**Kick-off: vertical tee for the 5-inch fibre raceway**

Data-hall installers run optical patch cords in open overhead troughs. They need a fitting that lets some cords turn 90 degrees down to a rack while most run straight on. We expect to sell 10,000 a year.

**Use**
- Cords are laid in, never threaded, because their connectors are already fitted.
- No cord may be guided round a bend tighter than 30 mm radius.
- The fitting carries 75 N of cords and 50 N of vertical channel, with less than 1 mm of sag. The hangers are on the neighbouring channels, within 300 mm.
- It is fitted and replaced without tools, and comes out without cutting or unplugging cords.
- The hall reaches 45 °C. Material must be UL 94 V-0, and the product must pass UL 2024.

**What it joins**
- Three ports, two along the run and one facing down, continue our channel: a U 120 mm wide at the floor and 102 mm deep inside, with 3 mm walls leaning out 1 degree and 12 mm inside corners.
- Our existing coupler joins each port. Its collar lines up the channel ends. It has four hand knobs on M5 screws: one each side, 25 mm below the rim, and two under the floor, 52 mm apart. Knobs that a joint doesn't need can be left out.
- Each knob pulls a nut 18 mm square and 5 mm thick with about 500 N. The nut enters from the port end and needs 40 mm of travel. The screw can stand 4 mm past it. The coupler bears 14 mm outside the channel's outer wall.

**Limits**
- At most 350 mm along the run, 220 mm front to back and 200 mm high.
- At most 650 g, so that one person can hold it overhead while joining it.
- Factory cost of €8 or less, including tooling spread over five years.

## Design

**What the cords and the couplers ask**

The glass sets the shape of the inside, and the coupler sets the outside of the ports. The load is small: 125 N in all, of which 50 N hangs from the lower joint. The fitting has no hanger of its own, so this load passes through the two run joints to the neighbouring channels.

**1. Where the drop leaves the run**

The drop is a vertical U, open to the front, so that cords can be laid into it as they are into the run. Its back stands 18 mm in front of the run's centreline, so it cuts into the floor.
- Putting the drop wholly in front of the run would leave about 80 mm of floor behind the bend. It would measure 60 + 102 + 78.3 = 240 mm front to back, over the 220 mm limit.
- Using the full 220 mm would move the drop 22 mm further forward. The hanging channel's centre of gravity lies about 31 mm in front of the drop's back, so its lever about the run's centreline would grow from 49 to 71 mm, and its twist on the joints by over 40%.
- At 18 mm the depth is 120 mm to the front plus 78.3 mm to the rear clamping face: 198.3 mm.

The price is floor space. Behind the opening, about 38 mm remains between the rear wall and the start of the curve, of which about 26 mm is flat. Through cords have to gather there.

**2. One 40 mm bend, over the floor and round the walls**

A dropping cord can come from either side and can also be pulled sideways. The floor therefore rolls over into the drop behind and beside the opening, and each front wall turns forward to become a side of the drop. All these faces have a 40 mm radius and blend into each other.
- A 30 mm bend would meet the limit with nothing in hand.
- A 350 mm fitting would have room for a 65 mm bend. That curve would end about 1 mm short of the rear floor corner and leave no useful flat floor for the through cords.

The 40 mm bend also sets the length. At the rim the wall's turn ends about 103 mm from the middle. The clamping lugs start at 105 mm and run to the port at 150 mm, which makes 300 mm overall. Below the floor, 78 mm of height holds the bend and leaves 38 mm of straight back for the coupler's collar. With the 102 mm channel above, the height is 180 mm.

**3. Holding a nut without a loose part**

Each coupler nut slides into a T-slot between two facing rails moulded on the wall.
- The slot is 19.3 x 5.9 mm at the port and narrows to 18.5 x 5.5 mm, so an 18 x 5 mm nut passes all the way.
- The webs stop the nut from turning. Lips 12.8 mm apart at the port stop it from pulling out.
- A rib behind the nut keeps it off the wall and leaves more than 4 mm for the screw's tip.
- The lip is 3 mm thick and is squeezed between nut and coupler. The pressure is 500 N / (2 x 2.6 x 18 mm) = 5.3 MPa, about a tenth of rigid PVC's short-term yield strength at room temperature. Creep under this lasting load at 45 °C governs, and isn't shown yet.

Each run port has four lugs, to suit all four knobs. The drop has only the two side lugs. With a friction of 0.3 they hold 2 x 500 x 0.3 = 300 N against 50 N of channel. Two more on the back would add about 14 g for nothing, so the back stays bare in the collar.

That grip is friction alone, and the slots open downward: if the knobs are left slack or the lips creep, the channel can fall on someone below. Before release, the vertical channel must get a second hold that doesn't rely on friction and needs no tools. The model doesn't have one. A stop below the nuts in the drop's slots would catch the coupler, but it would save the channel only if the coupler holds that by more than friction, and the brief doesn't say how it does. This has to be settled from the drawings of the coupler and channel. Then the catch has to be designed, and tried with the knobs slack.

A single rail along the whole rear wall looks simpler. But the nuts use only the first 40 mm from each port, so the rest would add mass and need slide cores 150 mm long. The rear lugs are therefore about 45 mm long like the others.

**4. Rigid PVC, one shot**

The material is a flame-retardant rigid PVC, coloured through. It reaches V-0 at a lower price than a flame-retardant polycarbonate blend, which the €8 aim would feel.

The fitting is injection moulded in one piece. Cutting and bonding channel offcuts needs no mould, but it puts joints where the cords slide and still lacks the double curves and T-slots. One cavity is enough: at 90 s a shot, 10,000 pieces take 250 hours a year.

Walls are 3.0 mm at the ports and down the drop, and 3.4 mm in the middle of the run. Walls of 4 mm throughout would bring the mass to about 680 g, over the limit.

**5. Four directions of steel**

- **Core, drawn up:** forms every face that a cord bends over, so no parting line crosses the bend. The drop tapers 0.5 degree and the run's walls lean 1 degree.
- **Cavity, drawn down:** forms the back, the underside and the drop's vertical T-slots.
- **Two slides, drawn along the run:** form the wall and floor lugs. All slots widen toward their port for this reason.

Webs and ribs taper 0.5 degree. The two clamped faces of each lip don't, so the clamped thickness is the same wherever the nut stops. These faces need steel polished along the draw.

On each front wall's turn, the slide's seam follows the edge of a band 0.2 mm proud, on the outside and away from the cords.

The sprue enters under the floor, 32 mm behind the centreline, on a 9 mm pad. The stub is drilled off, and 2.6 mm of floor remains under the drill's point.

**6. Edges**

Inside edges at the rims and ports have a 1 mm radius. That removes the sharp corner but doesn't make a bend guide: a cord led out over a rim is not protected. The rails' roots are rounded 0.8 mm along their length, and also round the top of the drop lugs, where the vertical channel hangs.

**Making it**

1. Mould the body in precoloured PVC and let it cool.
2. Draw the slides, open the mould and eject.
3. Clip the sprue and drill off its stub in a jig.
4. Gauge all three ports with a coupler, then bag.

Nothing is bought in for the tee. Couplers, knobs and nuts are existing products.

**Putting it up**

1. Start the nuts and knobs in the couplers.
2. Join both ends of the run, level the tee and tighten by hand.
3. Add the lower coupler and the vertical channel, and tighten before letting go.
4. Lay in the cords.

To replace it, take off the vertical channel and its coupler. Then hold the tee, slacken the run's knobs, slide the couplers back and lower the tee from under the cords.

**Check against the brief**

- **Cords laid in:** met; the run is open above and the drop in front.
- **Bend of 30 mm or more:** met, 40 mm on every guiding curve.
- **Through cords:** not shown. Most cords must pass on only about 38 mm of the 120 mm floor, behind the opening. This is the layout's main compromise. The buyer must say how many cords run through; if they don't fit, the drop must move forward.
- **Load and sag under 1 mm:** to be tested. I estimate 0.2 mm, and about 10 MPa at a drop lug's root if the coupler doesn't prop the walls. That stress, with its notch, must be checked against the grade's creep strength at 45 °C.
- **Vertical channel held if its knobs slacken:** missed; it hangs by friction alone.
- **No tools, cords left in place:** met, but the dropping cords must be held up while the tee is out, or they hang over the end of a channel.
- **45 °C:** to be tested. The joints hold by friction, so the test is whether the lips creep and the knobs slacken.
- **Fire:** V-0 is specified, but the grade isn't named yet; its listing must cover the 1.7 mm ribs. UL 2024 is to be tested.
- **Channel profile at three ports:** met as drawn; moulded parts are to be gauged for shrinkage.
- **Coupler:** nut travel is met, 44 mm against 40 mm at the shortest lugs, under the floor. The collar's length must be taken from its drawing and compared with the drop's 38 mm of straight back.
- **Size:** met, 300 x 198.3 x 180 mm against 350 x 220 x 200 mm.
- **Mass up to 650 g:** met, about 560 g: roughly 345 cm³ of wall and 50 cm³ of lugs at 1.42 g/cm³.
- **€8:** not costed. PVC, one cavity, only two slides and no inserts serve it. Before release, material, moulding, finishing and the mould's share over 50,000 pieces must be priced.

The main risk in making it is filling the mould. From the single sprue the melt runs more than 240 mm, round the opening, to the front rims at the ports. It will need high injection pressure. A filling analysis with the chosen grade must confirm the sprue and walls before the mould is cut.

design.py (build123d, millimetres) builds the pieces and their assembly, and ends with product, the parts list, where each made piece names the folder of its shop programs. Its other words: bodies: what moves as one, the first standing still; order: each copy with the way it comes from, and how far; stands: false if it is held, hung or bolted down; mounted: what a wall, door or bench holds; part_of: the larger machine; carries: the load of its use; yearly: how many are made in a year; spec: the ratings, loads, sizes and flows of such a product; tools: tool points with their payload.

FILE: design.py
"""Vertical tee for a 120 mm (5 inch) fibre raceway: one moulding, with its drop port down."""
from math import radians, tan

from build123d import *


LENGTH, HEIGHT = 300, 180
DRAFT = 0.5  # down the drop, on the lugs' free faces and on the outside of the run's ends
SHUT_OFF = 3  # degrees, where a slide closes along other steel

# a run port has four lugs and the drop two: the drop's back is bare, and lies in the coupler's collar.
PORT_WIDTH, PORT_DEPTH, WALL = 120, 102, 3  # width and depth inside, from the floor
PORT_CORNER, PORT_LEAN = 12, 1  # inside radius; degrees that each wall leans out
DROP_BACK = 18  # from the middle of the run forward to the back of the drop
BEND = 40  # radius that the cords lie on, over the floor's edge and round the front walls
EDGE_ROUND, TIP_ROUND = 1, 2  # every edge on the cords' side; the top corners of the drop and its lugs
SEAM_BEND, SEAM_BELOW_RIM = BEND + 0.5, 18  # the seam on each front wall, as the edge of a raised band
SEAM_SIDE, SEAM_FRONT = 75, 80  # where it runs up to the rim

# A lug is two facing rails, whose T-slot takes a coupler's M5 nut, 18 wide and 5 thick
LUG_LENGTH, LUG_WIDTH, LUG_HEIGHT = 45, 24, 14  # sizes across a lug hold at the port
SLOT_WIDTH, LIP_GAP = 19.3, 12.8
LIP, NUT_ROOM, RIB = 3, 5.9, 1.7  # from a rail's tip toward the wall; the nut has 18.5 x 5.5 at the inner end
ROOT_ROUND, SLOT_ROUND, LEAD_IN = 0.8, 0.5, 0.5  # at the wall, inside the slot, at its mouth
LUG_SUNK = 1.5  # a rail's root lies this far inside its wall
LUG_BELOW_RIM, FLOOR_LUG_PITCH = 25, 52

SPRUE_BACK, SPRUE_PAD, SPRUE_PAD_HEIGHT = 32, 9, 1.5  # under the floor, clear of cords and ports
SPRUE_DRILL, DRILL_POINT = 7.5, 118  # the dimple that is left where the sprue was


def slope(angle):
    return tan(radians(angle))


FLOOR, FRONT = HEIGHT - PORT_DEPTH, -DROP_BACK - PORT_DEPTH
LUG_START = LENGTH / 2 - LUG_LENGTH
LUG_RISE = PORT_DEPTH - LUG_BELOW_RIM
LUG_FOOT = PORT_WIDTH / 2 + WALL + LUG_RISE * slope(PORT_LEAN)
SWELL = LUG_LENGTH * slope(DRAFT)  # by which the run's wall thickens from its ports inward
SPRUE_FACE = FLOOR - WALL - SWELL - SPRUE_PAD_HEIGHT
ON_BASE = (Align.CENTER, Align.CENTER, Align.MIN)

# Across each leg, y runs from the floor to the rim and z points out of the port.
RUN = Plane((0, 0, FLOOR), x_dir=(0, 1, 0), z_dir=(1, 0, 0))
DROP = Plane((0, -DROP_BACK, 0), x_dir=(1, 0, 0), z_dir=(0, 0, -1))
DROP_FRONT = Plane((0, FRONT, 0), z_dir=(0, 1, 0))
RUN_LUG_END = Plane((LUG_START, 0, HEIGHT), z_dir=(1, 0, slope(DRAFT)))
DROP_LUG_END = Plane((LUG_FOOT + LUG_HEIGHT, 0, LUG_LENGTH), z_dir=(slope(SHUT_OFF), 0, 1))
SEAM = Plane((SEAM_SIDE, -SEAM_FRONT, 0), z_dir=(slope(SHUT_OFF), -1, 0))


def tapered(section, length, both=False):
    """A section drawn out along z, with draft: it narrows toward +z."""
    with BuildPart() as bar:
        extrude(section, length, dir=(0, 0, 1), both=both)
        draft(bar.faces().sort_by(Axis.Z)[1:-1], Plane.XY, DRAFT)
    return bar.part


def port_section(skin):
    """The filled U of a port, grown by skin and running on past the rim."""
    half, top = PORT_WIDTH / 2 + skin, PORT_DEPTH + 2 * WALL
    flare = (top + skin) * slope(PORT_LEAN)
    with BuildSketch() as section:
        Polygon((-half, -skin), (half, -skin), (half + flare, top), (-half - flare, top), align=None)
        fillet(section.vertices().group_by(Axis.Y)[0], PORT_CORNER + skin)
    return section.sketch


def trough(skin, bend=BEND):
    """The right half of run and drop, filled, blended and overlong: the cords' room, or with a skin the outside."""
    run = port_section(skin + SWELL if skin else 0)
    with BuildPart() as half:
        with Locations(DROP):
            add(tapered(port_section(skin), HEIGHT + 4 * WALL, both=True))
        split(bisect_by=Plane.YZ)
        extrude(RUN * run, LUG_START)
        fillet([e for e in half.edges(Select.NEW) if e.center().Z < HEIGHT and e.center().X > 1], bend - skin)
        with Locations(RUN.offset(LUG_START)):
            add(tapered(run, LUG_LENGTH) if skin else extrude(run, LENGTH / 2, mode=Mode.PRIVATE))
    return half.part


def lug():
    """Two overlong rails on y = 0, from a port at z = 0: each a web with a lip at its tip and a rib behind the nut."""
    outer, inner, gap, under_lip = LUG_WIDTH / 2, SLOT_WIDTH / 2, LIP_GAP / 2, LUG_HEIGHT - LIP
    flare = (LUG_HEIGHT + LUG_SUNK) * slope(DRAFT)
    with BuildPart() as rails:
        with BuildSketch():
            Polygon((inner, -LUG_SUNK), (outer + flare, -LUG_SUNK), (outer, LUG_HEIGHT), (inner, LUG_HEIGHT), align=None)
            with Locations((gap, under_lip)):
                Rectangle(inner - gap, LIP, align=Align.MIN)
            with Locations((gap, under_lip - NUT_ROOM - RIB)):
                Rectangle(inner - gap, RIB, align=Align.MIN)
        extrude(amount=-LUG_LENGTH - WALL)
        # Coupler and nut clamp the lip, so its two faces stay parallel to the channel; all others take the draft.
        sides = rails.faces().sort_by(Axis.Z)[1:-1]
        clamped = sides.filter_by(Axis.Y).sort_by(Axis.Y)[-2:]
        draft(sides - clamped, Plane.XY, DRAFT)
        fillet([e for e in rails.edges() if e.is_interior], SLOT_ROUND)
        mouth = rails.faces().sort_by(Axis.Z)[-1]
        chamfer(mouth.edges().sort_by_distance((inner, under_lip - NUT_ROOM / 2))[0], LEAD_IN)  # runs on round the nut
        mirror(about=Plane.YZ)
    return rails.part


def make_tee():
    # Lug seats on a port's profile. The run's left wall is its front, and its right wall the rear.
    left_seat, right_seat = (Location((side * LUG_FOOT, LUG_RISE), -side * 90) for side in (-1, 1))
    floor_seats = [Location((side * FLOOR_LUG_PITCH / 2, -WALL), 180) for side in (-1, 1)]

    with BuildPart() as run_lugs:
        with Locations(RUN.offset(LENGTH / 2)), Locations(left_seat, right_seat, *floor_seats):
            add(lug())
        split(bisect_by=RUN_LUG_END)  # the rear lug ends where the others do

    with BuildPart() as drop_lug:
        with Locations(DROP), Locations(right_seat):
            add(lug())
        split(bisect_by=DROP_LUG_END, keep=Keep.BOTTOM)
        fillet([e for e in drop_lug.edges() if e.length > LUG_HEIGHT and e.center().Z > LUG_LENGTH - WALL], TIP_ROUND)

    with BuildPart() as rim_band:  # on the wall's turn; it fades out before the lug
        with Locations((0, 0, HEIGHT - SEAM_BELOW_RIM)):
            Box(LUG_START, -FRONT, SEAM_BELOW_RIM, align=(Align.MIN, Align.MAX, Align.MIN))
        add(trough(WALL, SEAM_BEND), mode=Mode.INTERSECT)
        split(bisect_by=SEAM, keep=Keep.BOTTOM)

    with BuildPart() as tee:  # the right half, mirrored
        add([trough(WALL), rim_band.part])
        split(bisect_by=Plane.XY)
        split(bisect_by=Plane.XY.offset(HEIGHT), keep=Keep.BOTTOM)
        split(bisect_by=DROP_FRONT)
        fillet(tee.edges().filter_by(Axis.X).group_by(Axis.Z)[-1].sort_by(Axis.Y)[0], TIP_ROUND)
        add(trough(0), mode=Mode.SUBTRACT)
        fillet(tee.edges(Select.NEW), EDGE_ROUND)
        add([run_lugs.part, drop_lug.part])
        # Roots are rounded along every rail, and round the top of the drop's, where the vertical channel hangs.
        fillet([e for e in tee.edges(Select.NEW) if e.length > LUG_WIDTH or WALL < e.center().Z < LUG_LENGTH + WALL], ROOT_ROUND)
        mirror(about=Plane.YZ)
        with Locations((0, SPRUE_BACK, SPRUE_FACE)):
            Cylinder(SPRUE_PAD / 2, 2 * SPRUE_PAD_HEIGHT, align=ON_BASE)
            Cone(SPRUE_DRILL / 2, 0, SPRUE_DRILL / 2 / slope(DRILL_POINT / 2), align=ON_BASE, mode=Mode.SUBTRACT)
    return tee.part


if __name__ == "__main__":
    assembly = Compound(children=[
        Location((0, 0, 0)) * make_tee(),  # Tee-1
    ])

product = {
    "name": "5-inch fibre raceway vertical tee",
    "yearly": 10000,
    "pieces": {"Tee": {"folder": "tee", "material": "PVC", "finish": "#fab805 plastic"}},  # a rigid, flame-retardant grade (UL 94 V-0)
    "bodies": {"tee": ["Tee-1"]},
    "order": [{"put": ["Tee-1"]}],
    "stands": False,
    "mounted": ["Tee-1"],  # by its lugs only, in three couplers that are sold separately
    "part_of": "overhead fibre raceway",
    "carries": [{"on": ["Tee-1"], "newtons": 125}],  # patch cords lying and hanging, and 2 m of vertical channel
    "spec": {
        "size": [LENGTH, 199, HEIGHT],
        "grams": 562,
        # A fixed fitting with no latch of its own. With the couplers' knobs slackened by hand, the couplers slid
        # back and the vertical channel off, it is lowered away from under the cords
        "swap": {"pull": [0, 0, -1], "grip": "Tee-1", "tools": False},
    },
}
